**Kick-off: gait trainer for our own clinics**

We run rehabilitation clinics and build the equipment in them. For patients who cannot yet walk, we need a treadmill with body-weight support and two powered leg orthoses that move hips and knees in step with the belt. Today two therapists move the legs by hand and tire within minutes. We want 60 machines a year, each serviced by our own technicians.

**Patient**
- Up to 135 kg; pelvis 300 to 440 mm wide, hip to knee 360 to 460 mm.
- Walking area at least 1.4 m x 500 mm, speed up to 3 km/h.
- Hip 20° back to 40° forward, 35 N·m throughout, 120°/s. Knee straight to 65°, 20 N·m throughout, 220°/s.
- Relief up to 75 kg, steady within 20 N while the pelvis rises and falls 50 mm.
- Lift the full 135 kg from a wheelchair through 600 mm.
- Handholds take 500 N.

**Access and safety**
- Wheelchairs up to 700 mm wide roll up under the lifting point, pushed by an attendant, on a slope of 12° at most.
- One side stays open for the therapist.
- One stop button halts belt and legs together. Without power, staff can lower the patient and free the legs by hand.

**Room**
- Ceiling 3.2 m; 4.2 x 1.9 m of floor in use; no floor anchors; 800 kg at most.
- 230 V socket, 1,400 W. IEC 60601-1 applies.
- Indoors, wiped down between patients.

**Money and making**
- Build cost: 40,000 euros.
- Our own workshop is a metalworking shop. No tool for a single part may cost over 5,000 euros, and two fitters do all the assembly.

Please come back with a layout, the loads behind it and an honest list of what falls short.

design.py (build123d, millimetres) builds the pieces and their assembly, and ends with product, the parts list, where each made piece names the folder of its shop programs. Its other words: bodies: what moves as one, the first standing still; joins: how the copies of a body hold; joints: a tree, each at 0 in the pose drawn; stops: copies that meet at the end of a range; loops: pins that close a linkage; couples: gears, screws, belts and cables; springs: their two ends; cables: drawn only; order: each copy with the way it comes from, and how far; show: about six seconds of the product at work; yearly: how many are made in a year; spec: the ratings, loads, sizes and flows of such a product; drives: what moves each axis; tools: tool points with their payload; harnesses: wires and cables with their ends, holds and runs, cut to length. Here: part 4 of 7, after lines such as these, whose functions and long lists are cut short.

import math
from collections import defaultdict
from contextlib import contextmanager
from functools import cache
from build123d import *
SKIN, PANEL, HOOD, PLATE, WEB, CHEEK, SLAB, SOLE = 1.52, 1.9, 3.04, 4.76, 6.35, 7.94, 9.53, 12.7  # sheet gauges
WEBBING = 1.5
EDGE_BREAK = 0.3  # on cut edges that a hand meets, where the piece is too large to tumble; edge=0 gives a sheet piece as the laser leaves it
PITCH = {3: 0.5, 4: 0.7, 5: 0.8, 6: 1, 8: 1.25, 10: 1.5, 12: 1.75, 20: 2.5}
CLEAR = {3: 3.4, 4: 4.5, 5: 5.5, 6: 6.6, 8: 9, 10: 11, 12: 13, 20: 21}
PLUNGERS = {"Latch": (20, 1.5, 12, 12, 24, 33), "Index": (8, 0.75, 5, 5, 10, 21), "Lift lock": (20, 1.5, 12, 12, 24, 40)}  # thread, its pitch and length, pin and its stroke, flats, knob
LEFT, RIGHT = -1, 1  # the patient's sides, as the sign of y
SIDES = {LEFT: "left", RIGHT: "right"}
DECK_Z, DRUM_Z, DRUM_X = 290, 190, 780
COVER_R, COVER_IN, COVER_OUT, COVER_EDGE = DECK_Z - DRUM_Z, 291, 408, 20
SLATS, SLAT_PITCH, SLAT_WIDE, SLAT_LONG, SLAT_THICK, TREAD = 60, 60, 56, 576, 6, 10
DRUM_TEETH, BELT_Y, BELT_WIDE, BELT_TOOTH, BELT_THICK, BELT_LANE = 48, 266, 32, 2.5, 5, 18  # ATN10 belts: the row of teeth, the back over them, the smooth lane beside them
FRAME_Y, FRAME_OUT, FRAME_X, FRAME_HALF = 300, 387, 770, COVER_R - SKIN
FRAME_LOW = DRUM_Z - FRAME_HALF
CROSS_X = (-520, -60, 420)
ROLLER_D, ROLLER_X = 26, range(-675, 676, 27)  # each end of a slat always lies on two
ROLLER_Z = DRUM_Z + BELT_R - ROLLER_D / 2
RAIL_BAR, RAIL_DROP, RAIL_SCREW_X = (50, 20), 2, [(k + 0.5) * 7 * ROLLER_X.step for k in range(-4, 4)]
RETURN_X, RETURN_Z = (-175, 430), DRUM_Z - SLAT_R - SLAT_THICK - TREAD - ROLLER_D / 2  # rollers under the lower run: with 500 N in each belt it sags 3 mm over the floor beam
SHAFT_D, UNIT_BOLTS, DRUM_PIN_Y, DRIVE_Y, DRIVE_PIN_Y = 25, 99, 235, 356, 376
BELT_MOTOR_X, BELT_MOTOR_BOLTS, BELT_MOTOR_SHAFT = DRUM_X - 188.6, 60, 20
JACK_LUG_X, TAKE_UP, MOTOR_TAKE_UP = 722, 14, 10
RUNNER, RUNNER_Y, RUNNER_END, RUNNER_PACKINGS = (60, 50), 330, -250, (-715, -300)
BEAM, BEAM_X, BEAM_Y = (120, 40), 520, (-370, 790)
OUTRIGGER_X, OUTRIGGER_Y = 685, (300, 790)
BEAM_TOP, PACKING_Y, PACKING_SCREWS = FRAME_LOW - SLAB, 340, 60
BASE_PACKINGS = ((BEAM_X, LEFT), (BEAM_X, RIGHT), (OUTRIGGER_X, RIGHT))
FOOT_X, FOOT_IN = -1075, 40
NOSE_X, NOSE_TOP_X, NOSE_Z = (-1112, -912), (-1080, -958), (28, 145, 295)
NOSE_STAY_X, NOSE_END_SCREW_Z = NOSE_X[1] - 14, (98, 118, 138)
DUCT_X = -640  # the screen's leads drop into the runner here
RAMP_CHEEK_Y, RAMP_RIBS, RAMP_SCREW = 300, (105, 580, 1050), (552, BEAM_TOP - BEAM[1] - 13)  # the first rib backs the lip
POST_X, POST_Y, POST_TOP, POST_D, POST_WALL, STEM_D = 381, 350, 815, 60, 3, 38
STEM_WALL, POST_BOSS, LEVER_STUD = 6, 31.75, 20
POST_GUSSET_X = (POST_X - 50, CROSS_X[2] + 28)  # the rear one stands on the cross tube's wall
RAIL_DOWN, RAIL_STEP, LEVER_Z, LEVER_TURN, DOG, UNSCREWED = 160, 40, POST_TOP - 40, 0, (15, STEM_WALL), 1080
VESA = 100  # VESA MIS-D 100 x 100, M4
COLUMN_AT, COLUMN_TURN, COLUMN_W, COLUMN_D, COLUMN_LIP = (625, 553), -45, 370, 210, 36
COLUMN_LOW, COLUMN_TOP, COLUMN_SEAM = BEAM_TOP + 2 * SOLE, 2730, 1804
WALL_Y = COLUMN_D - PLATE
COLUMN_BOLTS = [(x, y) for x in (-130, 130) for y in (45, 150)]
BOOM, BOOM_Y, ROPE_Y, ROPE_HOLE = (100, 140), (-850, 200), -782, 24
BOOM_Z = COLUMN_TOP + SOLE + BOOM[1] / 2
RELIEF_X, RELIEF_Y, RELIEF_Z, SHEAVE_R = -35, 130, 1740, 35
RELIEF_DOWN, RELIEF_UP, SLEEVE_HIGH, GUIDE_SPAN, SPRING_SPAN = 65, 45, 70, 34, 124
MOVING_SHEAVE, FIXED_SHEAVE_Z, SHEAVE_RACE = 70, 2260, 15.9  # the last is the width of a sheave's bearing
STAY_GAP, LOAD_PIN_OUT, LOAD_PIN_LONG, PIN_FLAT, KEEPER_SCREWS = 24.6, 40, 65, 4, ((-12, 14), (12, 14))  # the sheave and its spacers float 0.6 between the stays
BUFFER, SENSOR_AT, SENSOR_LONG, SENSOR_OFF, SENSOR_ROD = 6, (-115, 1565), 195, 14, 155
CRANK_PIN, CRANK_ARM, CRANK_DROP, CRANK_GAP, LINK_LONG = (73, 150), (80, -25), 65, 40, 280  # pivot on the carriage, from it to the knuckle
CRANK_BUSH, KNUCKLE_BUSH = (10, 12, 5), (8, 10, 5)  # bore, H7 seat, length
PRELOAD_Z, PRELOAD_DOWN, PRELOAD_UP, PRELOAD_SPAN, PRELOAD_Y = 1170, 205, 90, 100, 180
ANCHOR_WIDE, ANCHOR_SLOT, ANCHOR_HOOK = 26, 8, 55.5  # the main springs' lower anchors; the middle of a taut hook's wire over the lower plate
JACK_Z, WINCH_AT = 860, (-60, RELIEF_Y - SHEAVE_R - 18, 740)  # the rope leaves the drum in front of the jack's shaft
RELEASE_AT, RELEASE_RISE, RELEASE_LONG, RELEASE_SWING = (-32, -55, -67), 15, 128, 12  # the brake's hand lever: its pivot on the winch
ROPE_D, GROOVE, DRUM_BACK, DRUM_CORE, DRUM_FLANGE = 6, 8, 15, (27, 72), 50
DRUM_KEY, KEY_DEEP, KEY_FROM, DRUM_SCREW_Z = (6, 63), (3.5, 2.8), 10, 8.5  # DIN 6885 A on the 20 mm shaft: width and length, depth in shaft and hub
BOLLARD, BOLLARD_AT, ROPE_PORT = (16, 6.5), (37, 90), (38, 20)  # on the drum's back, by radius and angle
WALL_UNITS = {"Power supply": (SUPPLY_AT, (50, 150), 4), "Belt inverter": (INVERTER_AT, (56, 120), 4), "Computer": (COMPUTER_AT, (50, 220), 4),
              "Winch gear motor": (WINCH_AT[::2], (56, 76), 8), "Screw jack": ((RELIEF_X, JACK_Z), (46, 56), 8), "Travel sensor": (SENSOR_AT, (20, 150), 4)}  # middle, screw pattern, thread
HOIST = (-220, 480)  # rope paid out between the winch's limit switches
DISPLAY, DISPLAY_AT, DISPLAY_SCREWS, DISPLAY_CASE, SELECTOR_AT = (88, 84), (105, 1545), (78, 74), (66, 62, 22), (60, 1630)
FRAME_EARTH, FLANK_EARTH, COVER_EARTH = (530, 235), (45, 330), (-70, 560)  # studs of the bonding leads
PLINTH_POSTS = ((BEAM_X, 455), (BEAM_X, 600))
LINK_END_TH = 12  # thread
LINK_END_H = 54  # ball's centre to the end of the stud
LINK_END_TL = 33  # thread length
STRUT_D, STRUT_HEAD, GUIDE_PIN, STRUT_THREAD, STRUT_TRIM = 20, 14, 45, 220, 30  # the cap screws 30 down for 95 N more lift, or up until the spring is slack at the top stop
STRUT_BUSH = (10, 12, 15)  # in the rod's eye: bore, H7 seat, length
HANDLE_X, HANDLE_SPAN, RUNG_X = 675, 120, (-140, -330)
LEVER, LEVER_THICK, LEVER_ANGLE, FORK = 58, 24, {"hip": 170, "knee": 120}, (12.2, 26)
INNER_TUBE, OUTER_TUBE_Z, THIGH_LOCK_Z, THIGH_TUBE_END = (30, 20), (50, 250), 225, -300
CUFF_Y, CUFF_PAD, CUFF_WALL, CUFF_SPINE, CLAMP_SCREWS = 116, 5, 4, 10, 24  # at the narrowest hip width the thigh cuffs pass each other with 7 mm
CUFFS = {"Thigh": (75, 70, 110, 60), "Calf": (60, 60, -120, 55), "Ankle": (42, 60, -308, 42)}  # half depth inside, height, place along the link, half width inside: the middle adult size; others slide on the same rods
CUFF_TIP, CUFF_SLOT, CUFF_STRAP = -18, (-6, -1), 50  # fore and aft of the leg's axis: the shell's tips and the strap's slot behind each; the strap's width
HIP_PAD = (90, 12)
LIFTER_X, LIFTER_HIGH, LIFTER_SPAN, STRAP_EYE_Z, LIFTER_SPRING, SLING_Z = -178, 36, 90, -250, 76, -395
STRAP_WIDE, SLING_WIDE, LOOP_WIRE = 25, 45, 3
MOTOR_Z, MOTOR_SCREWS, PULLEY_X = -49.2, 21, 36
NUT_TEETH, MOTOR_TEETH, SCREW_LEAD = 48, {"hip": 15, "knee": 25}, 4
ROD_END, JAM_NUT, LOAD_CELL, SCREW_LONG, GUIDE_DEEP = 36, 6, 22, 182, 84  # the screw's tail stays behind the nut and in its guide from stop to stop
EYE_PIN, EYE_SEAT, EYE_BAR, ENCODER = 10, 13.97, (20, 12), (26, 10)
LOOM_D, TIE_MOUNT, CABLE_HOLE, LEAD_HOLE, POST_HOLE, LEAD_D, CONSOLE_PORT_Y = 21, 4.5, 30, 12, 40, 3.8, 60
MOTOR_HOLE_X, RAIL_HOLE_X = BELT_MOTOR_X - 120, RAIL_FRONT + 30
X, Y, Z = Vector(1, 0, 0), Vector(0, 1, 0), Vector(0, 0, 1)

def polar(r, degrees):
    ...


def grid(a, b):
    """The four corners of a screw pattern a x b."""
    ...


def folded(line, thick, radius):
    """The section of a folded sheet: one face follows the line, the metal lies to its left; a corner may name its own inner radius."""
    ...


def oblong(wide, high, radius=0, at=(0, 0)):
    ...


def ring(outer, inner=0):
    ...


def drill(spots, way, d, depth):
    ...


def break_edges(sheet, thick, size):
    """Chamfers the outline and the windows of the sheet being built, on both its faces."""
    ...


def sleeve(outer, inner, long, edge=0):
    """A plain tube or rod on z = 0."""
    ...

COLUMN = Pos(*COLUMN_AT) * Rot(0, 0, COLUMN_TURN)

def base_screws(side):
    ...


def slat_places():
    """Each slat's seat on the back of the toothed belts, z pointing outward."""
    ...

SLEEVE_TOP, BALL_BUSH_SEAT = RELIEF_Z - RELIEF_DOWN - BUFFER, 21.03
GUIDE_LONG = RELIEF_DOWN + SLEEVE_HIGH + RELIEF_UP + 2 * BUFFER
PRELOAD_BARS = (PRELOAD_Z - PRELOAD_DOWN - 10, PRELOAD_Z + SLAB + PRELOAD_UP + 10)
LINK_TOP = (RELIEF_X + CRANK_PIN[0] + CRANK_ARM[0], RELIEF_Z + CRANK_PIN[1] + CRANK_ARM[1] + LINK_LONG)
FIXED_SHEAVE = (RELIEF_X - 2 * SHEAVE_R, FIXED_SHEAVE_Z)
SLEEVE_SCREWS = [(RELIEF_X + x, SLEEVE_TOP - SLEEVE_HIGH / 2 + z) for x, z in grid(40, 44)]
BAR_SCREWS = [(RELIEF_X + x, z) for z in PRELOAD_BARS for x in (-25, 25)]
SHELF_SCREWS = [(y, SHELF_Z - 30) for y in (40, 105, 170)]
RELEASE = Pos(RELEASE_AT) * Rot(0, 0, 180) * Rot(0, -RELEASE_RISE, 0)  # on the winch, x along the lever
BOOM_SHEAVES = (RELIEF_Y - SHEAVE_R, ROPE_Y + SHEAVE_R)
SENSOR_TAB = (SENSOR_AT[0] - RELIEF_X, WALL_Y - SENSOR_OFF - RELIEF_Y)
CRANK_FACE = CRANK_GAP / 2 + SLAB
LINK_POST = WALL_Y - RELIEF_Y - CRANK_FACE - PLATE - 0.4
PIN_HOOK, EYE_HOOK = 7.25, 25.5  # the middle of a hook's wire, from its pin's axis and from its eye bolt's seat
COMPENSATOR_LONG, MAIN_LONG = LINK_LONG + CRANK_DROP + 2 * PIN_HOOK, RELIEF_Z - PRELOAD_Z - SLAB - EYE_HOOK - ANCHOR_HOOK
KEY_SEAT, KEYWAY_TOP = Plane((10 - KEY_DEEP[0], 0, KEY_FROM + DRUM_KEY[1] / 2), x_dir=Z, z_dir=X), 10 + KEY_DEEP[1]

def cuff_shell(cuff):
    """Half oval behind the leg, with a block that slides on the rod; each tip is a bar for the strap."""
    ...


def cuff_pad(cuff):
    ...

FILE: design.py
def cuff_strap(cuff):
    """Sewn in a loop round one bar of the shell; it crosses the leg, passes round the other bar and closes back on itself with 45 to 55 cm2 of hook and loop, which hold over 1200 N on the cuff."""
    deep, _, _, wide = CUFFS[cuff]
    front, inner, bar, lap = -deep - CUFF_PAD, wide + CUFF_PAD, CUFF_SLOT[0], WEBBING + 0.1
    outer, bend, leaves, meets = inner + CUFF_WALL, CUFF_TIP - 9 - front, CUFF_TIP - 1, CUFF_TIP - 7
    sewn_end = [(front + 0.1, outer - bend - 12), (front + 0.1, outer - 0.1, bend - lap), (meets, outer - 0.1), (leaves, inner)]
    round_leg = [(bar, inner), (bar, outer), (front, outer, bend), (front, WEBBING - inner, bend), (bar + WEBBING, WEBBING - inner), (bar + WEBBING, -outer - WEBBING)]
    free_end = [(leaves, -outer - WEBBING), (meets, -inner - lap), (front - WEBBING - lap, -inner - lap, bend + lap), (front - WEBBING - lap, outer - bend)]
    with BuildPart() as p:
        extrude(folded((sewn_end + round_leg + free_end)[::-1], WEBBING, WEBBING), CUFF_STRAP / 2, both=True)
    return p.part


def make_thigh_cuff():
    return cuff_shell("Thigh")


def make_calf_cuff():
    return cuff_shell("Calf")


def make_ankle_cuff():
    return cuff_shell("Ankle")


def make_thigh_pad():
    return cuff_pad("Thigh")


def make_calf_pad():
    return cuff_pad("Calf")


def make_ankle_pad():
    return cuff_pad("Ankle")


def make_thigh_strap():
    return cuff_strap("Thigh")


def make_calf_strap():
    return cuff_strap("Calf")


def make_ankle_strap():
    return cuff_strap("Ankle")


def make_lifter_bracket(edge=EDGE_BREAK):
    """Lies on the outside of the shank tube, reaches forward and turns inward, along +y."""
    outside = -INNER_TUBE[1] / 2
    with BuildPart() as p:
        extrude(folded([(20, outside), (LIFTER_X + PLATE, outside), (LIFTER_X + PLATE, CUFF_Y + LIFTER_SPAN / 2 + 18)], PLATE, 8), LIFTER_HIGH / 2, both=True)
        drill([(0, outside, k * CLAMP_SCREWS / 2) for k in (-1, 1)], -Y, CLEAR[5], PLATE)
        break_edges(p, PLATE, edge)
    return p.part


def make_lifter_strap():
    """Folded over the bracket and round the spring's upper bar, which is the origin."""
    bar, top = LOOP_WIRE / 2, CUFFS["Calf"][2] + LIFTER_HIGH / 2 - STRAP_EYE_Z + 2 * WEBBING
    back = bar + PLATE + 2 * WEBBING
    with BuildPart() as p:
        extrude(Plane.XZ * folded([(back, top - 75), (back, top), (bar, top), (bar, -bar), (-bar - 2, -bar), (-bar - 2, 40)], WEBBING, WEBBING), STRAP_WIDE / 2, both=True)
    return p.part


def make_lifter_spring():
    """Hangs down z from the bar of its upper webbing loop; the lower loop lies across it."""
    loop = oblong(STRAP_WIDE + 9, 13, 4).outer_wire()
    with BuildPart() as p:
        extrude(Plane.XY.offset(-12.5) * ring(16, 12), 25 - LIFTER_SPRING)
        for path in (Pos(0, 0, -6.5) * Plane.YZ.location * loop, Pos(0, 0, 6.5 - LIFTER_SPRING) * Plane.XZ.location * loop):
            sweep(Plane(path @ 0, z_dir=path % 0) * ring(LOOP_WIRE), path)
    return p.part


def make_foot_strap():
    """Folded round the spring's lower bar, which is the origin; its long end, on -y, is stitched to the sling."""
    bar = LOOP_WIRE / 2
    with BuildPart() as p:
        extrude(Plane.YZ * folded([(-bar, -40), (-bar, bar), (bar + 2, bar), (bar + 2, -30)], WEBBING, WEBBING), STRAP_WIDE / 2, both=True)
    return p.part


def make_foot_sling():
    """Passes under the forefoot."""
    half, top = (LIFTER_SPAN - LOOP_WIRE) / 2 - WEBBING, STRAP_EYE_Z - LIFTER_SPRING - 12
    with BuildPart() as p:
        extrude(Plane.YZ * folded([(-half, top), (-half, SLING_Z), (half, SLING_Z), (half, top)], 3, 22), SLING_WIDE / 2, both=True)
    return p.part

def make_heel_strap():
    """From the sling back round the heel: keeps it on the foot."""
    half, heel = (LIFTER_SPAN - LOOP_WIRE) / 2 - WEBBING - 3, 50 - LIFTER_X
    with BuildPart() as p:
        extrude(Plane.XY.offset(SLING_Z + 26) * folded([(-20, -half), (heel, -half), (heel, half), (-20, half)], WEBBING, 30), STRAP_WIDE)
    return p.part


def make_hip_pad():
    """Holds the patient's hip on the drive's axis."""
    return sleeve(HIP_PAD[0], 0, HIP_PAD[1])


# ================================================================ parts list
PIECES = {}
STEEL, ALLOY, WHITE, IVORY = "structural steel S355", "aluminium 6061-T6", "#f1f1ee paint", "#f4f2ea paint"


def made(material, finish, names, **more):
    for name in names.split(", "):
        PIECES[name] = {"folder": name.lower().replace(" ", "_"), "material": material, "finish": finish, **more}


def bought(name, sold_as, material, finish, grams, *threads, **more):
    PIECES[name] = {"bought": sold_as, "material": material, "finish": finish, "grams": grams, **({"threads": list(threads)} if threads else {}), **more}


def thread(male, d, start, end, pitch=None):
    return {"male": male, "d": d, "pitch": pitch or PITCH[d], "from": list(start), "to": list(end)}


def tapped(d, spots, way, depth):
    return [thread(False, d, at, Vector(at) + way * depth) for at in spots]


def wall_unit(name, sold_as, material, finish, grams):
    _, pattern, d = WALL_UNITS[name]
    bought(name, sold_as, material, finish, grams, *tapped(d, [(x, 0, z) for x, z in grid(*pattern)], -Y, 2.2 * d))


made("mild steel S235", WHITE, "Left frame, Right frame")
made("mild steel S235", "zinc steel", "Cap bracket")
made(STEEL, WHITE, "Cross tube, Runner, Floor beam, Outrigger, Packing, Tapped lug, Return lug, Foot pad, Post doubler, Post gusset, Nose bracket, Nose stay, Nose hood, Nose back, Nose end, Column pad, Plinth post, "
     "Post foot, Post tube, Post boss, Rail beam, Rail front plate, Rail rear plate, Grip tube, Pole foot, Pole socket, Column, Column foot, Column head, Hinge doubler, Sheave stay, Boom, Shelf, "
     "Lower hinge block, Upper hinge block, Hinge post, Hinge plate, Latch arm, Door beam, Door panel, Gate upright, Gate head, Gate sill, Gate panel, Elbow lug, Guide arm, Guide link, Upper gusset, Lower gusset, Seat gusset, "
     "Carrier tube, Handle tube, Carrier eye, Carrier rung, Strut lug, Lock lug")
made("steel DC01", WHITE, "Left cover, Right cover, Drive hatch, Lower column cover, Upper column cover, Plinth")
made(STEEL, "zinc steel", "Roller rail, Nut plate, Screw boss, Strut washer, Pin keeper, Upper plate, Sheave cheek, Carriage bridge, Bell crank, Crank link, Lower plate, Preload bar, Mast slider, Back arm, Back stem, Back pad plate")
made("steel C45", "bright steel", "Front shaft, Rear shaft, Crank bar, Preload rod, Link post")
made("steel C45", "blackened steel", "Strut rod", threads=[thread(True, STRUT_D, (0, 0, STRUT_HEAD), (0, 0, STRUT_HEAD - STRUT_THREAD))])
made("steel C45", "blackened steel", "Screw eye")
made("steel C45", "nickel", "Thigh rod, Shank rod")
made("hardened shaft steel", "bright steel", "Carriage rod")
made("alloy steel 42CrMo4", "blackened steel", "Stop pin, Front axle, Lift stop")
made("stainless steel 303", "stainless steel", "Hinge pin, Elbow pin, Rear axle, Width rod, Pad rod, Joint axle")
made("stainless steel 304", "stainless steel", "Left rail stem, Right rail stem, Pole, Spreader bar, Spreader bow")
made(ALLOY, "aluminium", "Ramp rib, Switch saddle, Boom spacer, Sheave spacer, Guide sleeve, Sheave, Winch drum, Spring seat, Back plate, End plate, Middle plate, Hip carriage, Pad guide, Pelvis plate, Mast, "
     "Guide cylinder, Motor plate, Joint spacer, Hip plate left, Hip plate right, Knee plate left, Knee plate right, Thigh tube, Shank tube, Thigh slider, Shank slider, Cuff clamp")
made("aluminium 7075-T6", "aluminium", "Hip lever, Knee lever, Nut housing")
made(ALLOY, "black", "Slat")
made(ALLOY, "black", "Spring cap", threads=[thread(False, STRUT_D, (0, 0, 80), (0, 0, 30))])
made("aluminium 5052-H32", "aluminium", "Ramp, Ramp cheek, Lifter bracket, Holder")
made("rubber", "#2e2c2d rubber", "Tread")
made("rubber", "#5b5b60 rubber", "Ramp mat")
made("acetal (POM)", "white plastic", "Post bush, Post piston")
made("acetal (POM)", "black plastic", "Spring guide")
made("ABS", WHITE, "End cap")
made("PA12", IVORY, "Left hip cover, Right hip cover, Left hip liner, Right hip liner, Left knee cover, Right knee cover, Left knee liner, Right knee liner")
made("PA12", "black plastic", "Thigh cuff, Calf cuff, Ankle cuff")
made("foam", "black foam", "Pelvis pad, Back pad, Thigh pad, Calf pad, Ankle pad, Hip pad")
made("fabric", "black fabric", "Thigh strap, Calf strap, Ankle strap, Lifter strap, Foot strap, Foot sling, Heel strap, Riser strap, Vest, Vest belt, Groin strap, Groin pad, Buckle loop, Pelvic strap, Rail strap")
made("spring steel", "blackened steel", "Main spring, Compensator spring, Balance spring")
made("FR4", "green", "Drive board, Joint board")
made(STEEL, "zinc steel", "Spring anchor")

bought("Levelling foot", "levelling foot M10x50, base 50", "zinc steel", "zinc steel", 95, thread(True, 10, (0, 0, 22), (0, 0, 65)))
bought("Track roller", "ball-bearing track roller 26 x 12 on an M8 stud", "bearing steel", "bright steel", 52, thread(True, 8, (0, 0, 0), (0, 0, -16)))
bought("Drum pulley", "timing pulley AT10, 48 teeth, 32 mm belt, one flange, bore 25", "aluminium", "aluminium", 1700)
bought("Bearing unit", "oval flanged bearing unit, shaft 25, bolts 99 apart", "cast iron", "grey paint", 535)
bought("Bearing unit ring", "oval flanged bearing unit, shaft 25, bolts 99 apart", "bearing steel", "bright steel", 86)
bought("Slat belt", "timing belt ATN10, 50 wide with an 18 mm lane free of teeth and a 5 mm back, 3600 long, made endless in place by a pin lock, with 60 M4 inserts", "rubber", "grey rubber", 1450,
       *[thread(False, 4, at.position, (at * Pos(0, 0, -BELT_THICK)).position) for at in slat_places()], flexible=True)
bought("Belt motor", "servo motor 230 V 1 kW with planetary gearbox 8:1", "aluminium", "black paint", 5200, *tapped(6, [(*at, 0) for at in grid(BELT_MOTOR_BOLTS, BELT_MOTOR_BOLTS)], -Z, 14))
bought("Belt motor shaft", "servo motor 230 V 1 kW with planetary gearbox 8:1", "steel", "bright steel", 280)
bought("Belt motor pulley", "timing pulley 8M, 28 teeth, 21 mm belt, bore 20", "steel", "bright steel", 720)
bought("Shaft pulley", "timing pulley 8M, 56 teeth, 21 mm belt, bore 25", "aluminium", "aluminium", 1020)
bought("Drive belt", "timing belt round-tooth 8 mm with carbon cords, 21 wide, endless, 720 long", "rubber", "black rubber", 72, flexible=True)
bought("Grip sleeve", "closed foam rubber grip 32 x 40, 290 long", "foam", "black foam", 40, flexible=True)
for name, sold_as, colour in (("Stop", "emergency stop station with 90 mm palm button, 2 NC", "red plastic"), ("Confirm", "push-button station for the therapist's confirmation, 1 NO", "#e0a63c plastic")):
    bought(name + " box", sold_as, "pc", "#f0c93c plastic", 190, *tapped(4, [(k * 24, k * 20.5, 0) for k in (-1, 1)], Z, 12))
    bought(name + " button", sold_as, "pc", colour, 50)
bought("Post lever", "adjustable tension lever M20 x 40 with hardened dog point, lever 108 mm", "steel", "black paint", 380, thread(True, LEVER_STUD, (0, 0, DOG[1]), (0, 0, 40)))
bought("Clamp lever", "adjustable clamping lever M6 x 16, lever 45 mm", "zinc", "black paint", 37, thread(True, 6, (0, 0, 0), (0, 0, 16)))
bought("Rod lever", "adjustable clamping lever M8 x 25, lever 63 mm", "zinc", "black paint", 75, thread(True, 8, (0, 0, 0), (0, 0, 25)))
bought("Cuff nut", "flat slide nut M6, 20 x 12 x 6", "zinc steel", "zinc steel", 10, thread(False, 6, (0, 0, 0), (6, 0, 0)))
bought("Pole plug", "ribbed round tube plug 38 x 3", "hdpe", "white plastic", 8)
bought("Screen arm", "two-link monitor arm with 38 mm pole clamp, VESA 100", "aluminium", WHITE, 2300, thread(False, 8, (19.2, 0, -34), (29, 0, -34)))
bought("Patient screen", "LCD monitor 24 inch, 24 V 40 W, VESA 100", "abs", "#3d3a3e plastic", 5200, *tapped(4, [(*at, 0) for at in grid(VESA, VESA)], Z, 10))
bought("Console screen", "LCD touch monitor 15 inch, 24 V 25 W, VESA 100", "abs", "black plastic", 3000, *tapped(4, [(*at, 0) for at in grid(VESA, VESA)], Z, 10))
bought("Keyboard", "cordless keyboard", "abs", "black plastic", 550)
for name, (wide, high), grams in (("Boom", BOOM, 55), ("Beam", BEAM, 20), ("Runner", RUNNER, 12)):
    bought(name + " plug", f"ribbed tube plug {wide} x {high} x 5", "hdpe", "white plastic", grams)
bought("Tie mount", "self-adhesive cable tie mount 16 x 16", "pa6", "white plastic", 0.5)
bought("Cable clip", "nylon clip for 21 mm conduit, M4", "pa6", "black plastic", 1.8)
bought("Loom gland", "conduit gland M25x1.5 for 21 mm conduit", "pa6", "black plastic", 12, thread(True, 25, (0, 0, 0), (0, 0, -8), 1.5))
bought("Cable bush", "nylon snap bush for a 30 mm hole, bore 26", "pa6", "black plastic", 2.5)
bought("Lead bush", "nylon snap bush for a 12 mm hole, bore 10", "pa6", "black plastic", 0.3)
bought("Stem grommet", "rubber plug grommet for a 26 mm bore and a 3.8 mm cable", "rubber", "black rubber", 7)
bought("Fairlead", "nylon fairlead bush 12 x 24 x 12", "pa6", "black plastic", 8)
bought("Eye bolt", "eye bolt DIN580 M8, 140 kg", "steel", "zinc steel", 47, thread(True, 8, (0, 0, 0), (0, 0, -13)))
HOIST_ROPE = "eye bolt DIN580 M10, 230 kg, with a thimble spliced into 6 mm HMPE hoist rope of 35 kN and a rubber stop moulded over its throat"  # 25 times the patient's weight
bought("Hoist eye", HOIST_ROPE, "stainless steel", "stainless steel", 93, thread(True, 10, (0, 0, 0), (0, 0, -17)))
bought("Thimble", HOIST_ROPE, "stainless steel", "stainless steel", 12)
bought("Rope buffer", HOIST_ROPE, "rubber", "black rubber", 30)
bought("Rope bollard", "spacer sleeve 16 x 8.2 x 6.5", "stainless steel", "stainless steel", 8)
bought("Blanking plug", "nylon blanking plug for a 16 mm hole", "pa6", "black plastic", 1.5)
bought("Strap hook", "self-adhesive hook 26 x 32", "pa6", "black plastic", 5)
bought("Carriage bush", "linear ball bush LM12UU, 12x21x30", "bearing steel", "bright steel", 32)
for name, (bore, seat, long), grams in (("Crank bush", CRANK_BUSH, 1.3), ("Knuckle bush", KNUCKLE_BUSH, 1.1), ("Strut bush", STRUT_BUSH, 3.9)):
    bought(name, f"wrapped composite bush {bore} x {seat} x {long}", "mild steel strip with sintered bronze and PTFE lining", "tin-plated steel", grams)
bought("Shoulder screw", "shoulder screw 8 x 6, M6", "steel", "blackened steel", 9, thread(True, 6, (0, 0, 0), (0, 0, -9.5)))
bought("Link screw", "shoulder screw ISO7379 10 x 70, M8", "steel", "blackened steel", 57, thread(True, 8, (0, 0, 0), (0, 0, -13)))
bought("Set collar", "set collar DIN705 10 mm", "steel", "zinc steel", 17, thread(False, 5, (5, 0, 5), (10, 0, 5)))
bought("Load pin", "strain-gauge load pin 5 kN, 12 x 65, with keeper slot and cable", "stainless steel", "stainless steel", 60)
TRAVEL_SENSOR = "linear potentiometer, 125 mm stroke, two tracks of 5k, rod with M5 stud"
wall_unit("Travel sensor", TRAVEL_SENSOR, "aluminium", "aluminium", 170)
bought("Sensor rod", TRAVEL_SENSOR, "stainless steel", "stainless steel", 38, thread(True, 5, (0, 0, 0), (0, 0, 17)))
bought("Carriage buffer", "polyurethane buffer ring 26 x 12 x 6", "rubber", "black rubber", 3)
bought("Relief display", "panel weight display 24 V 3 W with bar graph, buzzer, load cell, potentiometer and switch inputs and RS-485", "abs", "#d9e4ee plastic", 140)
bought("Winch switch", "panel selector switch 22 mm, up - off - down with spring return, with cable", "pa6", "black plastic", 35, thread(True, 22, (0, 0, 0), (0, 0, -14), 1))
bought("Switch nut", "panel nut M22x1", "brass", "brass", 6, thread(False, 22, (0, 0, 0), (0, 0, 4), 1))
JACK = "screw jack 5 kN: bevel gearbox 1:1 with self-locking lead screw Tr16x4 and travelling nut"
WINCH = "hoist gear motor 48 V 250 W, 20 rpm, 60 N m: bevel gearbox, spring brake with hand release, centrifugal lowering brake, two geared limit switches and a multi-turn potentiometer (10 turns)"
wall_unit("Screw jack", JACK, "aluminium", "aluminium", 1100)
bought("Jack spindle", JACK, "steel", "bright steel", 830)
bought("Jack pinion", JACK, "steel", "bright steel", 150)
bought("Jack nut", JACK, "bronze", "bronze", 250)
wall_unit("Winch gear motor", WINCH, "aluminium", "grey paint", 7000)
bought("Brake lever", WINCH, "steel", "zinc steel", 55, thread(True, 8, (RELEASE_LONG - 18, 0, 0), (RELEASE_LONG, 0, 0)))
bought("Release knob", "ball knob DIN319 32 mm, M8", "bakelite", "black plastic", 22, thread(False, 8, (0, 0, -15.5), (0, 0, 1)))
bought("Winch shaft", WINCH, "steel", "bright steel", 330)
bought("Drum key", "parallel key DIN6885 A 6 x 6 x 63, steel C45", "steel C45", "bright steel", 17)
wall_unit("Power supply", "medical switch-mode supply, 230 V in, 48 V 800 W out, 36 A for 5 s, with a clamp for the motors' back-feed", "aluminium", "aluminium", 1300)
bought("Contactor", "sealed DC contactor, breaks 50 A at 48 V either way, coil 12 V 2 W", "pa6", "black plastic", 130)
wall_unit("Belt inverter", "servo inverter 230 V 1 kW with RS-485 and safe torque off", "abs", "dark grey plastic", 1200)
wall_unit("Computer", "fanless medical box computer 230 V 130 W with two 24 V screen outlets", "aluminium", "dark grey paint", 3000)
bought("Transformer", "toroidal medical isolating transformer 230 V / 230 V 1600 VA with inrush limiter and thermal cut-out", "copper", "black plastic", 11500)
bought("Mains inlet", "IEC appliance inlet with filter, switch and fuse, C14, 10 A", "pa6", "black plastic", 60)
bought("Standoff", "hexagon standoff M3 x 8, male and female", "brass", "brass", 2, thread(True, 3, (0, 0, 0), (0, 0, -4.5)), thread(False, 3, (0, 0, 8), (0, 0, 2)))
for name, d, grams in (("Handwheel", 100, 130), ("Relief wheel", 125, 180)):
    bought(name, f"spoked handwheel {d} mm with handle, bore 12", "bakelite", "black plastic", grams, thread(False, 5, (0, 6, 7), (0, 14, 7)))
bought("Shackle", "webbing shackle 7 x 70, jaw 6.4, for an M8 bolt, 8 kN", "stainless steel", "stainless steel", 60)
bought("Riser adjuster", "steel slide adjuster for 45 mm webbing, 15 kN", "stainless steel", "stainless steel", 60)
bought("Strap buckle", "quick-release buckle with adjuster for 45 mm webbing, 9 kN", "aluminium", "black", 55)
bought("Lifter buckle", "cam buckle for 25 mm webbing", "pa6", "black plastic", 6)
bought("Hinge bush", "flanged bronze bush 20x25x25", "bronze", "bronze", 42)
bought("Elbow bush", "flanged bronze bush 20x25x15", "bronze", "bronze", 29)
bought("End washer", "large washer DIN440 M8, 28 x 3", "zinc steel", "zinc steel", 13)
GUIDE_END = "rod end M12, male, right-hand, bore 12, 19 kN"
bought("Guide eye", GUIDE_END, "zinc steel", "zinc steel", 59, thread(True, LINK_END_TH, (0, 0, -LINK_END_H), (0, 0, LINK_END_TL - LINK_END_H)))
bought("Guide ball", GUIDE_END, "bearing steel", "bright steel", 26)
bought("Guide spacer", "hardened spacer sleeve 20 x 12.2 x 5", "steel", "bright steel", 8)
bought("Pivot shim", "shim ring DIN988 12x18x1", "steel", "bright steel", 1.1)  # picked from 0.1 to 2 thick, to leave each welded carrier 0.3 a side and the hip width screw 0.1
bought("Stop collar", "set collar DIN705 16 mm", "steel", "zinc steel", 38, thread(False, 6, (8, 0, 6), (14, 0, 6)))
bought("Slide bush", "sintered bronze bush 20x25x40", "bronze", "bronze", 48)
bought("Pivot bush", "flanged sintered bush 12x18x20", "bronze", "bronze", 24)
bought("Screw bush", "flanged sintered bush 12x18x12", "bronze", "bronze", 16)
for (name, (d, pitch, long, pin, *_)), grams, kind in zip(PLUNGERS.items(), (55, 3, 55), ("with rest position", "short thread for thin walls", "with rest position and ball knob")):
    sold_as = f"index plunger M{d}x{pitch}, hardened pin {pin}, travel {pin}, {kind}"
    bought(name + " body", sold_as, "zinc steel", "zinc steel", grams, thread(True, d, (0, 0, 0), (0, 0, -long), pitch))
    bought(name + " bolt", sold_as, "steel", "black", grams)
bought("Latch bush", "hardened drill bush DIN179 12x18x12", "hardened steel, 60 HRC", "ground steel", 13)
bought("Bridge handle", "bridge handle, M6 holes 120 apart", "pa6", "black plastic", 60, *tapped(6, [(k * HANDLE_SPAN / 2, 0, 0) for k in (-1, 1)], Z, 14))
bought("Large washer", "large washer DIN9021 M6", "zinc steel", "zinc steel", 3)
for name, d, long in (("Trunnion pin", 8, 16), ("Rod end pin", EYE_PIN, LEVER_THICK), ("Gate stop pin", 12, 40)):
    bought(name, f"hardened dowel pin {d} m6 x {long}, steel, ISO 8734", "hardened steel, 60 HRC", "ground steel", round(0.0061 * d * d * long, 1))
bought("Pivot sleeve", "hardened and ground spacer sleeve 10 x 6.2 x 20.6", "steel", "bright steel", 8)
bought("Crush sleeve", "spacer sleeve 8 x 5.3 x 20.4", "aluminium", "aluminium", 1.5)
bought("Mast plug", "ribbed square tube plug 35 x 3", "hdpe", "grey plastic", 6)
bought("Width screw", "lead screw Tr16x4, right and left hand, with two nuts", "steel", "bright steel", 830)
bought("Width nut", "lead screw Tr16x4, right and left hand, with two nuts", "bronze", "bronze", 100)
MOTOR, SCREW = "brushed DC motor 40 mm, 48 V 150 W, 0.187 N m, 7600 rpm, with a 3.3 V two-channel encoder", "ball screw 12 x 4 with driven nut"
bought("Leg motor", MOTOR, "steel", "black paint", 485, *tapped(3, [(*at, 0) for at in grid(MOTOR_SCREWS, MOTOR_SCREWS)], -Z, 7))
bought("Leg motor shaft", MOTOR, "steel", "bright steel", 12)
bought("Ball nut", SCREW, "bearing steel", "grey steel", 210, thread(True, 25, (0, 0, PULLEY_X + 5), (0, 0, PULLEY_X + 14), 1.5))
bought("Ball screw", SCREW, "bearing steel", "bright steel", 135, thread(True, 8, (0, 0, 0), (0, 0, 10)))
bought("Slotted nut", "self-locking bearing lock nut KM5, M25x1.5", "steel", "bright steel", 28, thread(False, 25, (0, 0, 0), (0, 0, 7), 1.5))
bought("Nut pulley", "timing pulley HTD 3M, 48 teeth, 9 mm belt, bore 25 with flat", "aluminium", "aluminium", 42)
for joint, long in (("hip", 198), ("knee", 210)):
    bought(f"{joint.title()} pulley", f"timing pulley HTD 3M, {MOTOR_TEETH[joint]} teeth, 9 mm belt, bore 6", "aluminium", "aluminium", MOTOR_TEETH[joint] // 2, thread(False, 3, (7, 0, 9), (3, 0, 9)))
    bought(f"{joint.title()} belt", f"timing belt round-tooth 3 mm, 9 wide, endless, {long} long", "rubber", "black rubber", 4, flexible=True)
for name, sold_as, outer, inner in (("Nut bearing", "angular contact ball bearing 7905, 25x42x9", 27, 16), ("Joint bearing", "ball bearing 6005ZZNR with snap ring, 25x47x12", 52, 31), ("Sheave bearing", "double row ball bearing 3201ZZ, 12x32x15.9", 40, 18)):
    bought(name, sold_as, "bearing steel", "bright steel", outer)
    bought(name + " ring", sold_as, "bearing steel", "bright steel", inner)
bought("Stop sleeve", "polyurethane buffer sleeve 16 x 12 x 30", "rubber", "black rubber", 3)
bought("Seam screw", "thread-forming pan head screw for plastics 3 x 10", "steel", "blackened steel", 0.7, thread(True, 3, (0, 0, 0), (0, 0, -10), -1.3))
bought("Lifter spring", "stainless extension spring 16 x 1.6 x 76 with loops for 25 mm webbing", "stainless steel", "stainless steel", 32)
bought("Needle bearing", "drawn cup needle bearing HK0808, 8x12x8", "bearing steel", "bright steel", 3)
bought("Load cell", "in-line load cell 5 kN, M8, torque-compensated to 10 N m", "stainless steel", "stainless steel", 77,
       thread(False, 8, (0, 0, 0), (0, 0, 12)), thread(True, 8, (0, 0, LOAD_CELL), (0, 0, LOAD_CELL + JAM_NUT + 13)))
bought("Eye bearing", "drawn cup needle bearing HK1012, 10x14x12", "bearing steel", "bright steel", 5)
bought("Sensor spacer", "round spacer M3 x 2, bore 3.2, outside 6, nylon", "pa6", "black plastic", 0.05)
bought("Potentiometer", "conductive plastic angle potentiometer 5k, 28 mm, flange mount", "pa6", "black plastic", 26)
bought("Potentiometer shaft", "conductive plastic angle potentiometer 5k, 28 mm, flange mount", "stainless steel", "stainless steel", 4)

# ================================================================ where each copy stands, in the order of assembly
PLACES, BODIES = defaultdict(list), defaultdict(list, frame=[])
JOINS, JOINTS, STOPS, LOOPS, COUPLES, DRIVES, SPRINGS, ORDER = ([] for _ in range(8))
BENCHES, FLOOR, HOLDS = [ORDER], Location(), {}


def on(frame, at, z=Z, x=None):
    """A place in a frame, with the piece's z (and x) along the given directions."""
    return frame * Plane(origin=Vector(at), x_dir=x, z_dir=z).location


def spot(frame, *at):
    return [round(v, 3) for v in (frame * Pos(*at)).position]


def toward(frame, way):
    return [round(v, 6) for v in (frame * Pos(way)).position - frame.position]


def copy(name, place, body="frame"):
    PLACES[name].append(place)
    BODIES[body].append(label := f"{name}-{len(PLACES[name])}")
    return label


def fit(labels, way=None, travel=60, **how):
    BENCHES[-1].append({"put": list(labels), **(how or {"from": list(way), "travel": travel})})
    return labels


def put(name, place, way=None, body="frame", travel=60, **joins):
    """One copy comes in along its own z, or along way; weld=, press= and so on name what it is joined to."""
    label = fit([copy(name, place, body)], toward(place, Z) if way is None else way, travel)[0]
    for kind, others in joins.items():
        JOINS.extend([label, other, kind] for other in ([others] if isinstance(others, str) else others))
    return label


def standard(kind, size):
    name = f"{kind} {size}"
    norm = {"Cap screw": "ISO4762", "Button screw": "ISO7380", "Sunk screw": "ISO10642", "Set screw": "ISO4026", "Lock nut": "ISO7040", "Thin nut": "ISO4035", "Clinch stud": "STUD", "Washer": "ISO7089", "Dowel": "ISO2338"}[kind]
    PIECES[name] = {"bought": f"{norm} {size}"}
    return name


def screws(kind, size, frame, spots, out, body="frame", singly=False, **how):
    long, labels = int(size.partition("x")[2] or 20), [copy(standard(kind, size), on(frame, at, out), body) for at in spots]
    for some in zip(labels) if singly else [labels]:
        fit(some, toward(frame, out), long + 2, **how)
    return labels


@contextmanager
def bench(name, way=None, travel=60, **how):
    """What is built aside and then goes in as one."""
    BENCHES.append([])
    yield
    steps = BENCHES.pop()
    BENCHES[-1].append({"group": name, "steps": steps})
    fit(["@" + name], way, travel, **how)


def axis(name, kind, parent, child, frame, way, limits=None, **more):
    JOINTS.append({"name": name, "type": kind, "on": parent, "moves": child, "at": spot(frame, 0, 0, 0), "axis": toward(frame, way), **({"range": limits} if limits else {}), **more})


def stops(name, *ends):
    STOPS.extend({"joint": name, "at": at, "between": [a, b]} for at, a, b in ends)


def bearing(name, place, outer_body, inner_body, way=None, ring_at=None):
    return fit([copy(name, place, outer_body), copy(name + " ring", ring_at or place, inner_body)], way or toward(place, Z), 45)


def mount(name, carrier, frame, at, up, along, bundle, body="frame", **how):
    place = on(frame, at, up, along)
    label = fit([copy("Tie mount", place, body)], **(how or {"way": toward(place, Z), "travel": 12}))[0]
    JOINS.append([label, carrier, "glue"])
    HOLDS[name] = {"tie": label, "at": spot(place, 0, 0, TIE_MOUNT + bundle / 2), "along": toward(place, X)}


def buckle(name, place, strap, way, body, travel):
    label = put(name, place, way, body, travel)
    JOINS.append([strap, label, "tie"])
    return label


def levelling_foot(x, y, underside, tube, mouth):
    put("Foot pad", Pos(x, y, underside + 5), mouth, weld=tube)
    with bench(f"foot {len(PLACES['Foot pad'])}", -Z, 40):
        put("Levelling foot", Pos(x, y, 0))
        put(standard("Thin nut", "M10"), Pos(x, y, underside - 5))


# Screws, set screws and studs without a lock nut go in with medium threadlocker; clamp levers and the screws of covers go in dry.
# ---------------------------------------------------------------- treadmill frame, MIG welded
FRAMES = {RIGHT: put("Right frame", FLOOR)}
tubes = [put("Cross tube", on(FLOOR, (x, FRAME_Y, DRUM_Z), -Y, X), weld=FRAMES[RIGHT]) for x in CROSS_X]
FRAMES[LEFT] = put("Left frame", FLOOR, -Y, weld=tubes)
for side in SIDES:
    packings = [put("Packing", Pos(x, side * PACKING_Y, BEAM_TOP), Y * side, weld=FRAMES[side]) for x in RUNNER_PACKINGS]
    runner = put("Runner", Pos(0, side * RUNNER_Y, BEAM_TOP), Y * side, travel=120, weld=packings)
    levelling_foot(FOOT_X, side * RUNNER_Y, BEAM_TOP - RUNNER[1], runner, -X)
    doubler = put("Post doubler", on(FLOOR, (POST_X, side * POST_Y, DRUM_Z + FRAME_HALF - WEB - SLAB), Z, X * side), Y * side, travel=90, weld=FRAMES[side])
    for x in POST_GUSSET_X:
        put("Post gusset", on(FLOOR, (x, side * (FRAME_Y + WEB), 0), Z, X * side), Y * side, travel=100, weld=[FRAMES[side], doubler])
    put("Nose bracket", Pos(NOSE_X[0] + HOOD, side * RUNNER_Y, BEAM_TOP - RUNNER[1] / 2), -X, weld=runner)
    put("Nose stay", on(FLOOR, (NOSE_STAY_X, side * (COVER_OUT - HOOD), 0), Z, X * side), weld=runner)
    for x in RETURN_X:
        put("Return lug", on(FLOOR, (x, side * FRAME_Y, RETURN_Z), Y * -side, X * side), weld=FRAMES[side])
    put("Tapped lug", on(FLOOR, (-JACK_LUG_X, side * (FRAME_Y + WEB), DRUM_Z), X, Z * -side), Y * side, weld=FRAMES[side])
    put("Runner plug", on(FLOOR, (RUNNER_END, side * RUNNER_Y, BEAM_TOP - RUNNER[1] / 2), X, Y), press=runner)

# ---------------------------------------------------------------- treadmill
put("Cable bush", on(FLOOR, (MOTOR_HOLE_X, FRAME_Y + WEB, DRUM_Z), Y), travel=20, press=FRAMES[RIGHT])
put("Cable bush", Pos(DUCT_X, -RUNNER_Y - 8, FRAME_LOW + WEB), travel=20, press=FRAMES[LEFT])
motor = on(FLOOR, (BELT_MOTOR_X, FRAME_Y, DRUM_Z), Y, X)
fit([copy("Belt motor", motor), copy("Belt motor shaft", motor, "belt motor")], path=[[0, -120, 0], [0, 0, 200]])
screws("Washer", "M6", motor, [(*at, WEB) for at in grid(BELT_MOTOR_BOLTS, BELT_MOTOR_BOLTS)], Z)
screws("Cap screw", "M6x20", motor, [(*at, WEB + 1.6) for at in grid(BELT_MOTOR_BOLTS, BELT_MOTOR_BOLTS)], Z)
screws("Button screw", "M5x16", FLOOR, [(FRAME_EARTH[0], FRAME_Y, FRAME_EARTH[1])], -Y)
for side in SIDES:
    rail = on(FLOOR, (0, side * FRAME_Y, ROLLER_Z), Z, X * side)
    put("Roller rail", rail)
    screws("Cap screw", "M8x25", rail, [(x, WEB, 0) for x in RAIL_SCREW_X], Y)
    fit([copy("Track roller", on(rail, (x, -RAIL_BAR[0], 0), -Y)) for x in ROLLER_X], Y * -side, 20)
for end, name in ((1, "rear"), (-1, "front")):
    drum, body = Pos(end * DRUM_X, 0, DRUM_Z), name + " drum"
    for side in SIDES:
        put("Nut plate", on(drum, (0, side * (FRAME_Y - SOLE / 2), 0), Z, X * -end), X * end, travel=90)
    with bench(body, X * end, 150):
        shaft = put(name.title() + " shaft", drum, body=body)
        for side in SIDES:
            put("Drum pulley", on(drum, (0, side * BELT_Y, 0), Y * -side, X), Y * side, body, 170)
            put(standard("Dowel", "8x50"), on(drum, (-25, side * DRUM_PIN_Y, 0), X), body=body, press=shaft)
    for side in SIDES:
        unit = on(drum, (0, side * (FRAME_Y + WEB), 0), Y * side, Z)
        JOINS.append([bearing("Bearing unit", unit, "frame", body, ring_at=unit * Pos(0, 0, 1.7))[1], shaft, "press"])
        screws("Washer", "M10", unit, [(k * UNIT_BOLTS / 2, 0, 14) for k in (-1, 1)], Z)
        screws("Cap screw", "M10x35", unit, [(k * UNIT_BOLTS / 2, 0, 16) for k in (-1, 1)], Z)
    axis("belt" if end > 0 else body, "hinge", "frame", body, drum, Y)
screws("Set screw", "M8x40", FLOOR, [(34 + 40 - DRUM_X, side * (FRAME_Y + WEB + 13), DRUM_Z) for side in SIDES], X, singly=True)
loop = Pos(0, 0, DRUM_Z)
fit([copy("Slat belt", on(loop, (0, side * BELT_Y, 0), Z, X * side)) for side in SIDES], in_place="wound")
for place in slat_places():
    slat = put("Slat", loop * place, travel=30)
    screws("Sunk screw", "M4x10", loop * place, [(0, side * BELT_Y, SLAT_THICK) for side in SIDES], Z)
    put("Tread", loop * place * Pos(0, 0, SLAT_THICK), travel=10, glue=slat)
PIECES["Sunk screw M4x10"]["finish"] = "blackened steel"
for side in SIDES:
    fit([copy("Track roller", on(FLOOR, (x, side * (FRAME_Y - SLAB), RETURN_Z), Y * -side)) for x in RETURN_X], Y * -side, 20)
with bench("base", -Z, 220):
    beams = {BEAM_X: put("Floor beam", Pos(BEAM_X, 0, BEAM_TOP))}
    put("Column pad", COLUMN * Pos(0, 0, BEAM_TOP), weld=beams[BEAM_X])
    beams[OUTRIGGER_X] = put("Outrigger", Pos(OUTRIGGER_X, 0, BEAM_TOP), -Z, weld="Column pad-1")
    for x, side in BASE_PACKINGS:
        put("Packing", Pos(x, side * PACKING_Y, BEAM_TOP), weld=beams[x])
    for at, side in zip(PLINTH_POSTS, SIDES):
        put("Plinth post", Pos(*at, BEAM_TOP), weld=beams[BEAM_X])
        put("Tapped lug", on(FLOOR, (RAMP_SCREW[0], side * (RAMP_CHEEK_Y - PLATE / 2), BEAM_TOP - BEAM[1]), Y * -side, X * -side), -Z, weld=beams[BEAM_X])
    for x, ends in ((BEAM_X, BEAM_Y), (OUTRIGGER_X, OUTRIGGER_Y)):
        for y, side in zip(ends, SIDES):
            if (x, side) in BASE_PACKINGS:
                levelling_foot(x, y - side * FOOT_IN, BEAM_TOP - BEAM[1], beams[x], Y * side)
            put("Beam plug", on(FLOOR, (x, y, BEAM_TOP - BEAM[1] / 2), Y * side, X), press=beams[x])
for side in SIDES:
    screws("Washer", "M8", FLOOR, [(*at, FRAME_LOW + WEB) for at in base_screws(side)], Z)
    screws("Cap screw", "M8x16", FLOOR, [(*at, FRAME_LOW + WEB + 1.6) for at in base_screws(side)], Z)
put("Belt motor pulley", on(FLOOR, (BELT_MOTOR_X, DRIVE_Y, DRUM_Z), Y, X), body="belt motor")
put(standard("Dowel", "8x40"), on(FLOOR, (BELT_MOTOR_X - 20, DRIVE_PIN_Y, DRUM_Z), X), body="belt motor", press="Belt motor shaft-1")
put("Shaft pulley", on(FLOOR, (DRUM_X, DRIVE_Y, DRUM_Z), Y, X), body="rear drum")
put(standard("Dowel", "8x50"), on(FLOOR, (DRUM_X - 25, DRIVE_PIN_Y, DRUM_Z), X), body="rear drum", press="Rear shaft-1")
fit([copy("Drive belt", on(FLOOR, (BELT_MOTOR_X, DRIVE_Y, DRUM_Z), Y, X))], in_place="wound")
axis("belt motor", "hinge", "frame", "belt motor", motor, Z)
COUPLES += [{"follows": "belt motor", "drive": "belt", "between": ["Belt motor pulley-1", "Shaft pulley-1"], "belt": "Drive belt-1"},
            {"follows": "front drum", "drive": "belt", "between": ["Drum pulley-3", "Drum pulley-1"], "belt": "Slat belt-1"}]
DRIVES.append({"joint": "belt", "by": ["Belt motor-1", "Belt motor shaft-1"], "rated": 45, "peak": 120, "speed": 1125})  # 3.2 N m and 3000 rpm through 16 to one

# ---------------------------------------------------------------- column
def through_front(aside=0, up=0):
    """The way out of the column, past the lips of its open front."""
    return [toward(COLUMN, move) for move in (X * aside + Z * up, Y * -260) if move.length]


FRONT = toward(COLUMN, -Y)
with bench("column", Z, 100):
    put("Column foot", COLUMN * Pos(0, 0, COLUMN_LOW - SOLE))
    put("Column", COLUMN, weld="Column foot-1")
    JOINS.append([fit([copy("Hinge doubler", COLUMN)], path=through_front(-60))[0], "Column-1", "weld"])
    for k in (-1, 1):
        put("Sheave stay", COLUMN * Pos(0, RELIEF_Y + k * (STAY_GAP + SLAB) / 2, 0), travel=520, weld="Column-1")
    put("Column head", COLUMN * Pos(0, 0, COLUMN_TOP), weld="Column-1")
    put("Boom", COLUMN * Pos(0, 0, BOOM_Z), weld="Column head-1")
screws("Cap screw", "M12x25", COLUMN, [(*at, COLUMN_LOW) for at in COLUMN_BOLTS], Z, path=through_front(up=230))


def wall_place(name):
    x, z = WALL_UNITS[name][0]
    return COLUMN * Pos(x, WALL_Y, z)


def wall_screws(name):
    """A unit on the back wall is screwed on from behind."""
    _, pattern, d = WALL_UNITS[name]
    screws("Button screw", f"M{d}x{10 if d == 4 else 20}", wall_place(name), [(u, PLATE, v) for u, v in grid(*pattern)], Y)


def sheave(name, place, carrier, spacers, way=None, travel=60, **how):
    with bench(name, way, travel, **how):
        wheel = put("Sheave", place, body=name)
        JOINS.append([bearing("Sheave bearing", place * Pos(0, 0, -SHEAVE_RACE / 2), name, carrier)[0], wheel, "press"])
        for k, spacer in zip((-1, 1), spacers):
            put(spacer, on(place, (0, 0, k * SHEAVE_RACE / 2), Z * k), body=carrier)
    axis(name, "hinge", carrier, name, place, Z)


for name, y, end in (("rear sheave", BOOM_SHEAVES[0], 1), ("tip sheave", BOOM_SHEAVES[1], -1)):
    place, mouth = on(COLUMN, (0, y, BOOM_Z), X), toward(COLUMN, Y * end)
    sheave(name, place, "frame", ["Boom spacer"] * 2, mouth, 160)
    screws("Cap screw", "M12x120", place, [(0, 0, BOOM[0] / 2)], Z)
    screws("Lock nut", "M12", place, [(0, 0, -BOOM[0] / 2)], -Z)
    put("Boom plug", on(COLUMN, (0, BOOM_Y[end > 0], BOOM_Z), Y * end, X), press="Boom-1")
FAIRLEAD = on(COLUMN, (0, ROPE_Y, BOOM_Z - BOOM[1] / 2), -Z)
put("Fairlead", FAIRLEAD, press="Boom-1")
LOAD_PIN = on(COLUMN, (FIXED_SHEAVE[0], RELIEF_Y, FIXED_SHEAVE[1]), -Y, X)
sheave("fixed sheave", LOAD_PIN, "frame", ["Sheave spacer"] * 2, path=through_front(up=-80))
put("Load pin", LOAD_PIN, travel=70)
keeper = LOAD_PIN * Pos(0, 0, STAY_GAP / 2 + SLAB)
put("Pin keeper", keeper, Z, travel=20)
screws("Button screw", "M5x12", keeper, [(*at, HOOD) for at in KEEPER_SCREWS], Z)
READOUT, SELECTOR = (on(COLUMN, (-COLUMN_W / 2, *at), -X, -Y) for at in (DISPLAY_AT, SELECTOR_AT))
put("Relief display", READOUT)
screws("Button screw", "M3x8", READOUT, [(*at, 4) for at in grid(*DISPLAY_SCREWS)], Z)

# relief carriage: two rods slide in the sleeve between the upper plate and the bridge
relief = COLUMN * Pos(RELIEF_X, RELIEF_Y, RELIEF_Z)
crank_pin = relief * Pos(CRANK_PIN[0], 0, CRANK_PIN[1])
rods, CRANK_LINKS = [k * GUIDE_SPAN / 2 for k in (-1, 1)], {-1: "front link", 1: "rear link"}
CHEEK_Y, CRANK_LINK_Y = 12 + PLATE / 2, CRANK_FACE + 0.2 + PLATE / 2

with bench("carriage", FRONT, 250):
    put("Upper plate", relief, body="carriage")
    cheeks = {k: put("Sheave cheek", relief * Pos(0, k * CHEEK_Y, 0), body="carriage", weld="Upper plate-1") for k in (-1, 1)}
    for k, cheek in cheeks.items():
        put("Crank bush", on(crank_pin, (0, k * (CHEEK_Y - CRANK_BUSH[2] / 2), 0), Y * k), body="carriage", press=cheek)
    for x in rods:
        put("Carriage rod", relief * Pos(x, 0, -GUIDE_LONG), -Z, "carriage")
    screws("Button screw", "M6x20", relief, [(x, 0, SLAB) for x in rods], Z, "carriage")
    for k, x in enumerate(rods, 1):
        put("Carriage buffer", relief * Pos(x, 0, -BUFFER), -Z, "carriage", 200, press=f"Carriage rod-{k}")
    with bench("sleeve", -Z, 200):
        top = relief * Pos(0, 0, SLEEVE_TOP - RELIEF_Z)
        put("Guide sleeve", top)
        for x in rods:
            put("Carriage bush", top * Pos(x, 0, -30), glue="Guide sleeve-1")
            put("Carriage bush", top * Pos(x, 0, -SLEEVE_HIGH), -Z, glue="Guide sleeve-1")
    for k, x in enumerate(rods, 1):
        put("Carriage buffer", relief * Pos(x, 0, -GUIDE_LONG), -Z, "carriage", press=f"Carriage rod-{k}")
    put("Carriage bridge", relief * Pos(0, 0, -GUIDE_LONG - SLAB), -Z, "carriage")
    screws("Button screw", "M6x20", relief, [(x, 0, -GUIDE_LONG - SLAB) for x in rods], -Z, "carriage")
    for k in (-1, 1):
        put("Eye bolt", on(relief, (k * SPRING_SPAN / 2, 0, 0), -Z, Y), body="carriage")
    place = on(relief, (0, 0, MOVING_SHEAVE), -Y)
    sheave("moving sheave", place, "carriage", ["Sheave spacer"] * 2, Z, 140)
    screws("Cap screw", "M12x50", place, [(0, 0, 12 + PLATE)], Z, "carriage")
    screws("Lock nut", "M12", place, [(0, 0, -12 - PLATE)], -Z, "carriage")

    # over-centre compensator: a crank and a link on each side of its spring
    knuckle = crank_pin * Pos(CRANK_ARM[0], 0, CRANK_ARM[1])
    anchor, link_top = knuckle * Pos(0, 0, -CRANK_DROP), knuckle * Pos(0, 0, LINK_LONG)
    put("Compensator spring", anchor * Pos(0, 0, -PIN_HOOK))
    for bar in (crank_pin, anchor):
        put("Crank bar", on(bar, (0, -CRANK_GAP / 2, 0), Y), body="bell crank")
    for k in (-1, 1):
        put("Bell crank", knuckle * Pos(0, k * (CRANK_FACE - SLAB / 2), 0), toward(COLUMN, Y * k), "bell crank")
        for bar in (crank_pin, anchor):
            screws("Button screw", "M6x20", bar, [(0, k * CRANK_FACE, 0)], Y * k, "bell crank")
        with bench(CRANK_LINKS[k], toward(COLUMN, Y * k)):
            link = put("Crank link", knuckle * Pos(0, k * CRANK_LINK_Y, 0), body=CRANK_LINKS[k])
            for name, pivot, long in (("Knuckle bush", knuckle, KNUCKLE_BUSH[2]), ("Crank bush", link_top, CRANK_BUSH[2])):
                put(name, on(pivot, (0, k * (CRANK_LINK_Y - long / 2), 0), Y * k), body=CRANK_LINKS[k], press=link)
        put("Shoulder screw", on(knuckle, (0, k * CRANK_FACE, 0), Y * k), body="bell crank")
        put("Set collar", on(link_top, (0, k * CRANK_FACE, 0), Y * -k, Z), Z)
    put("Link screw", on(COLUMN, (LINK_TOP[0], WALL_Y - LINK_POST, LINK_TOP[1]), -Y), travel=90)
    put("Link post", on(COLUMN, (LINK_TOP[0], WALL_Y, LINK_TOP[1]), -Y), toward(COLUMN, Y))
    screws("Set screw", "M5x5", link_top, [(0, k * (CRANK_FACE - 5), 10) for k in (-1, 1)], Z)
screws("Button screw", "M8x16", COLUMN, [(LINK_TOP[0], COLUMN_D, LINK_TOP[1])], Y)
screws("Button screw", "M8x20", COLUMN, [(x, COLUMN_D, z) for x, z in SLEEVE_SCREWS], Y)
fit([copy("Travel sensor", wall_place("Travel sensor")), copy("Sensor rod", relief * Pos(*SENSOR_TAB), "carriage")], path=through_front(up=-20))
wall_screws("Travel sensor")
screws("Washer", "M5", relief, [(*SENSOR_TAB, SLAB)], Z, "carriage", path=through_front(up=10))
screws("Lock nut", "M5", relief, [(*SENSOR_TAB, SLAB + 1)], Z, "carriage", path=through_front(up=10))
axis("relief", "slide", "frame", "carriage", relief, Z, [-RELIEF_DOWN, RELIEF_UP], holds_by="load")
stops("relief", (-RELIEF_DOWN, "Carriage buffer-1", "Guide sleeve-1"), (RELIEF_UP, "Carriage buffer-3", "Guide sleeve-1"))
SPRINGS.append({"copy": "Compensator spring-1", "from": ["bell crank", spot(anchor, 0, 0, -PIN_HOOK)], "to": ["frame", spot(link_top, 0, 0, PIN_HOOK)]})
axis("bell crank", "hinge", "carriage", "bell crank", crank_pin, Y)
for k, link in CRANK_LINKS.items():
    axis(link, "hinge", "frame", link, link_top * Pos(0, k * CRANK_FACE, 0), Y)
    LOOPS.append({"between": ["bell crank", link], "at": spot(knuckle, 0, k * CRANK_FACE, 0), "axis": FRONT})

# preload: a screw jack moves the lower plate
preload, jack = COLUMN * Pos(RELIEF_X, RELIEF_Y, PRELOAD_Z), COLUMN * Pos(RELIEF_X, RELIEF_Y, JACK_Z)
pinion = on(jack, (-22, 0, 0), -X, Y)
bars = [COLUMN * Pos(RELIEF_X, PRELOAD_Y, z) for z in PRELOAD_BARS]
rods = [k * PRELOAD_SPAN / 2 for k in (-1, 1)]
with bench("preload", path=through_front(70)):
    fit([copy("Screw jack", wall_place("Screw jack")), copy("Jack spindle", jack, "spindle"), copy("Jack pinion", pinion, "preload wheel"), copy("Jack nut", preload, "lower plate")], Z)
    with bench("lower plate", Z, 150):
        put("Lower plate", preload, body="lower plate")
        for k in (-1, 1):
            put("Spring anchor", preload * Pos(k * SPRING_SPAN / 2, 0, SLAB), body="lower plate", weld="Lower plate-1")
    screws("Cap screw", "M5x20", preload, [(k * 21, 0, -10) for k in (-1, 1)], -Z, "lower plate", singly=True)
    for x in rods:
        put("Preload rod", bars[0] * Pos(x, 0, 10), travel=340)
    for bar, end in zip(bars, (-1, 1)):
        put("Preload bar", bar, toward(COLUMN, Y))
        screws("Cap screw", "M6x30", bar, [(x, 0, 10 * end) for x in rods], Z * end)
wall_screws("Screw jack")
screws("Button screw", "M8x20", COLUMN, [(x, COLUMN_D, z) for x, z in BAR_SCREWS], Y)
for seat in PLACES["Spring anchor"]:
    spring = put("Main spring", seat * Pos(0, 0, ANCHOR_HOOK), FRONT, travel=180)
    SPRINGS.append({"copy": spring, "from": ["lower plate", spot(seat, 0, 0, ANCHOR_HOOK)], "to": ["carriage", spot(seat, 0, 0, ANCHOR_HOOK + MAIN_LONG)]})
put("Shelf", COLUMN, toward(COLUMN, -X))
screws("Button screw", "M6x20", COLUMN, [(-COLUMN_W / 2 - PLATE, y, z) for y, z in SHELF_SCREWS], -X)
screws("Lock nut", "M6", COLUMN, [(PLATE - COLUMN_W / 2, y, z) for y, z in SHELF_SCREWS], X, singly=True)
wheel = on(COLUMN, (-COLUMN_W / 2 - 10, RELIEF_Y, JACK_Z), -X, Y)  # 1.1 kg of relief a turn, 55 N on the handle at the most; 63 mm of room under the shelf
put("Relief wheel", wheel, body="preload wheel")
screws("Set screw", "M5x8", wheel, [(0, 14, 7)], Y, "preload wheel")
axis("preload", "slide", "frame", "lower plate", preload, Z, [-PRELOAD_DOWN, PRELOAD_UP], holds_by=["Jack nut-1", "Jack spindle-1"])
stops("preload", (-PRELOAD_DOWN, "Lower plate-1", "Preload bar-1"), (PRELOAD_UP, "Lower plate-1", "Preload bar-2"))
axis("spindle", "hinge", "frame", "spindle", jack, Z)
axis("preload wheel", "hinge", "frame", "preload wheel", pinion, Z)
COUPLES += [{"follows": "spindle", "drive": "preload", "ratio": -360 / 4, "between": ["Jack spindle-1", "Jack nut-1"], "unit": True},
            {"follows": "preload wheel", "drive": "spindle", "ratio": 1, "between": ["Jack pinion-1", "Jack spindle-1"], "unit": True}]

# winch and electrics
winch = on(COLUMN, Vector(WINCH_AT) - X * 40, -X, Y)
release = wall_place("Winch gear motor") * RELEASE
with bench("winch", path=through_front(75, -18)):
    fit([copy("Winch gear motor", wall_place("Winch gear motor")), copy("Winch shaft", winch, "winch"), copy("Brake lever", release, "brake release")], Z)
    put("Drum key", winch * KEY_SEAT.location, body="winch", travel=10)
    with bench("winch drum", toward(winch, Z), 80):
        put("Winch drum", winch, body="winch")
        bollard = on(winch, (*polar(*BOLLARD_AT), DRUM_BACK), -Z, X)  # its screw alone bears four times the patient's weight with 150 MPa of shear
        put("Rope bollard", bollard, body="winch")
        put("End washer", bollard * Pos(0, 0, BOLLARD[1]), body="winch")
        screws("Button screw", "M8x20", bollard, [(0, 0, BOLLARD[1] + 3)], Z, "winch")
    screws("Set screw", "M6x8", winch, [(0, -18, DRUM_SCREW_Z)], -Y, "winch")
wall_screws("Winch gear motor")
put("Release knob", on(release, (RELEASE_LONG, 0, 0), X), body="brake release")
axis("brake release", "hinge", "frame", "brake release", release, Y, [0, RELEASE_SWING], holds_by=["Brake lever-1", "Winch gear motor-1"])
axis("winch", "hinge", "frame", "winch", winch, -Z, [math.degrees(rope / SHEAVE_R) for rope in HOIST])
fit([copy("Transformer", COLUMN * Pos(0, COLUMN_D / 2, COLUMN_LOW))], path=through_front(up=200))
fit([copy(standard("Cap screw", "M8x20"), COLUMN * Pos(0, COLUMN_D / 2, COLUMN_LOW + 12))], path=through_front(up=220))
for name in ("Power supply", "Belt inverter", "Computer"):
    put(name, wall_place(name), FRONT, travel=260)
    wall_screws(name)
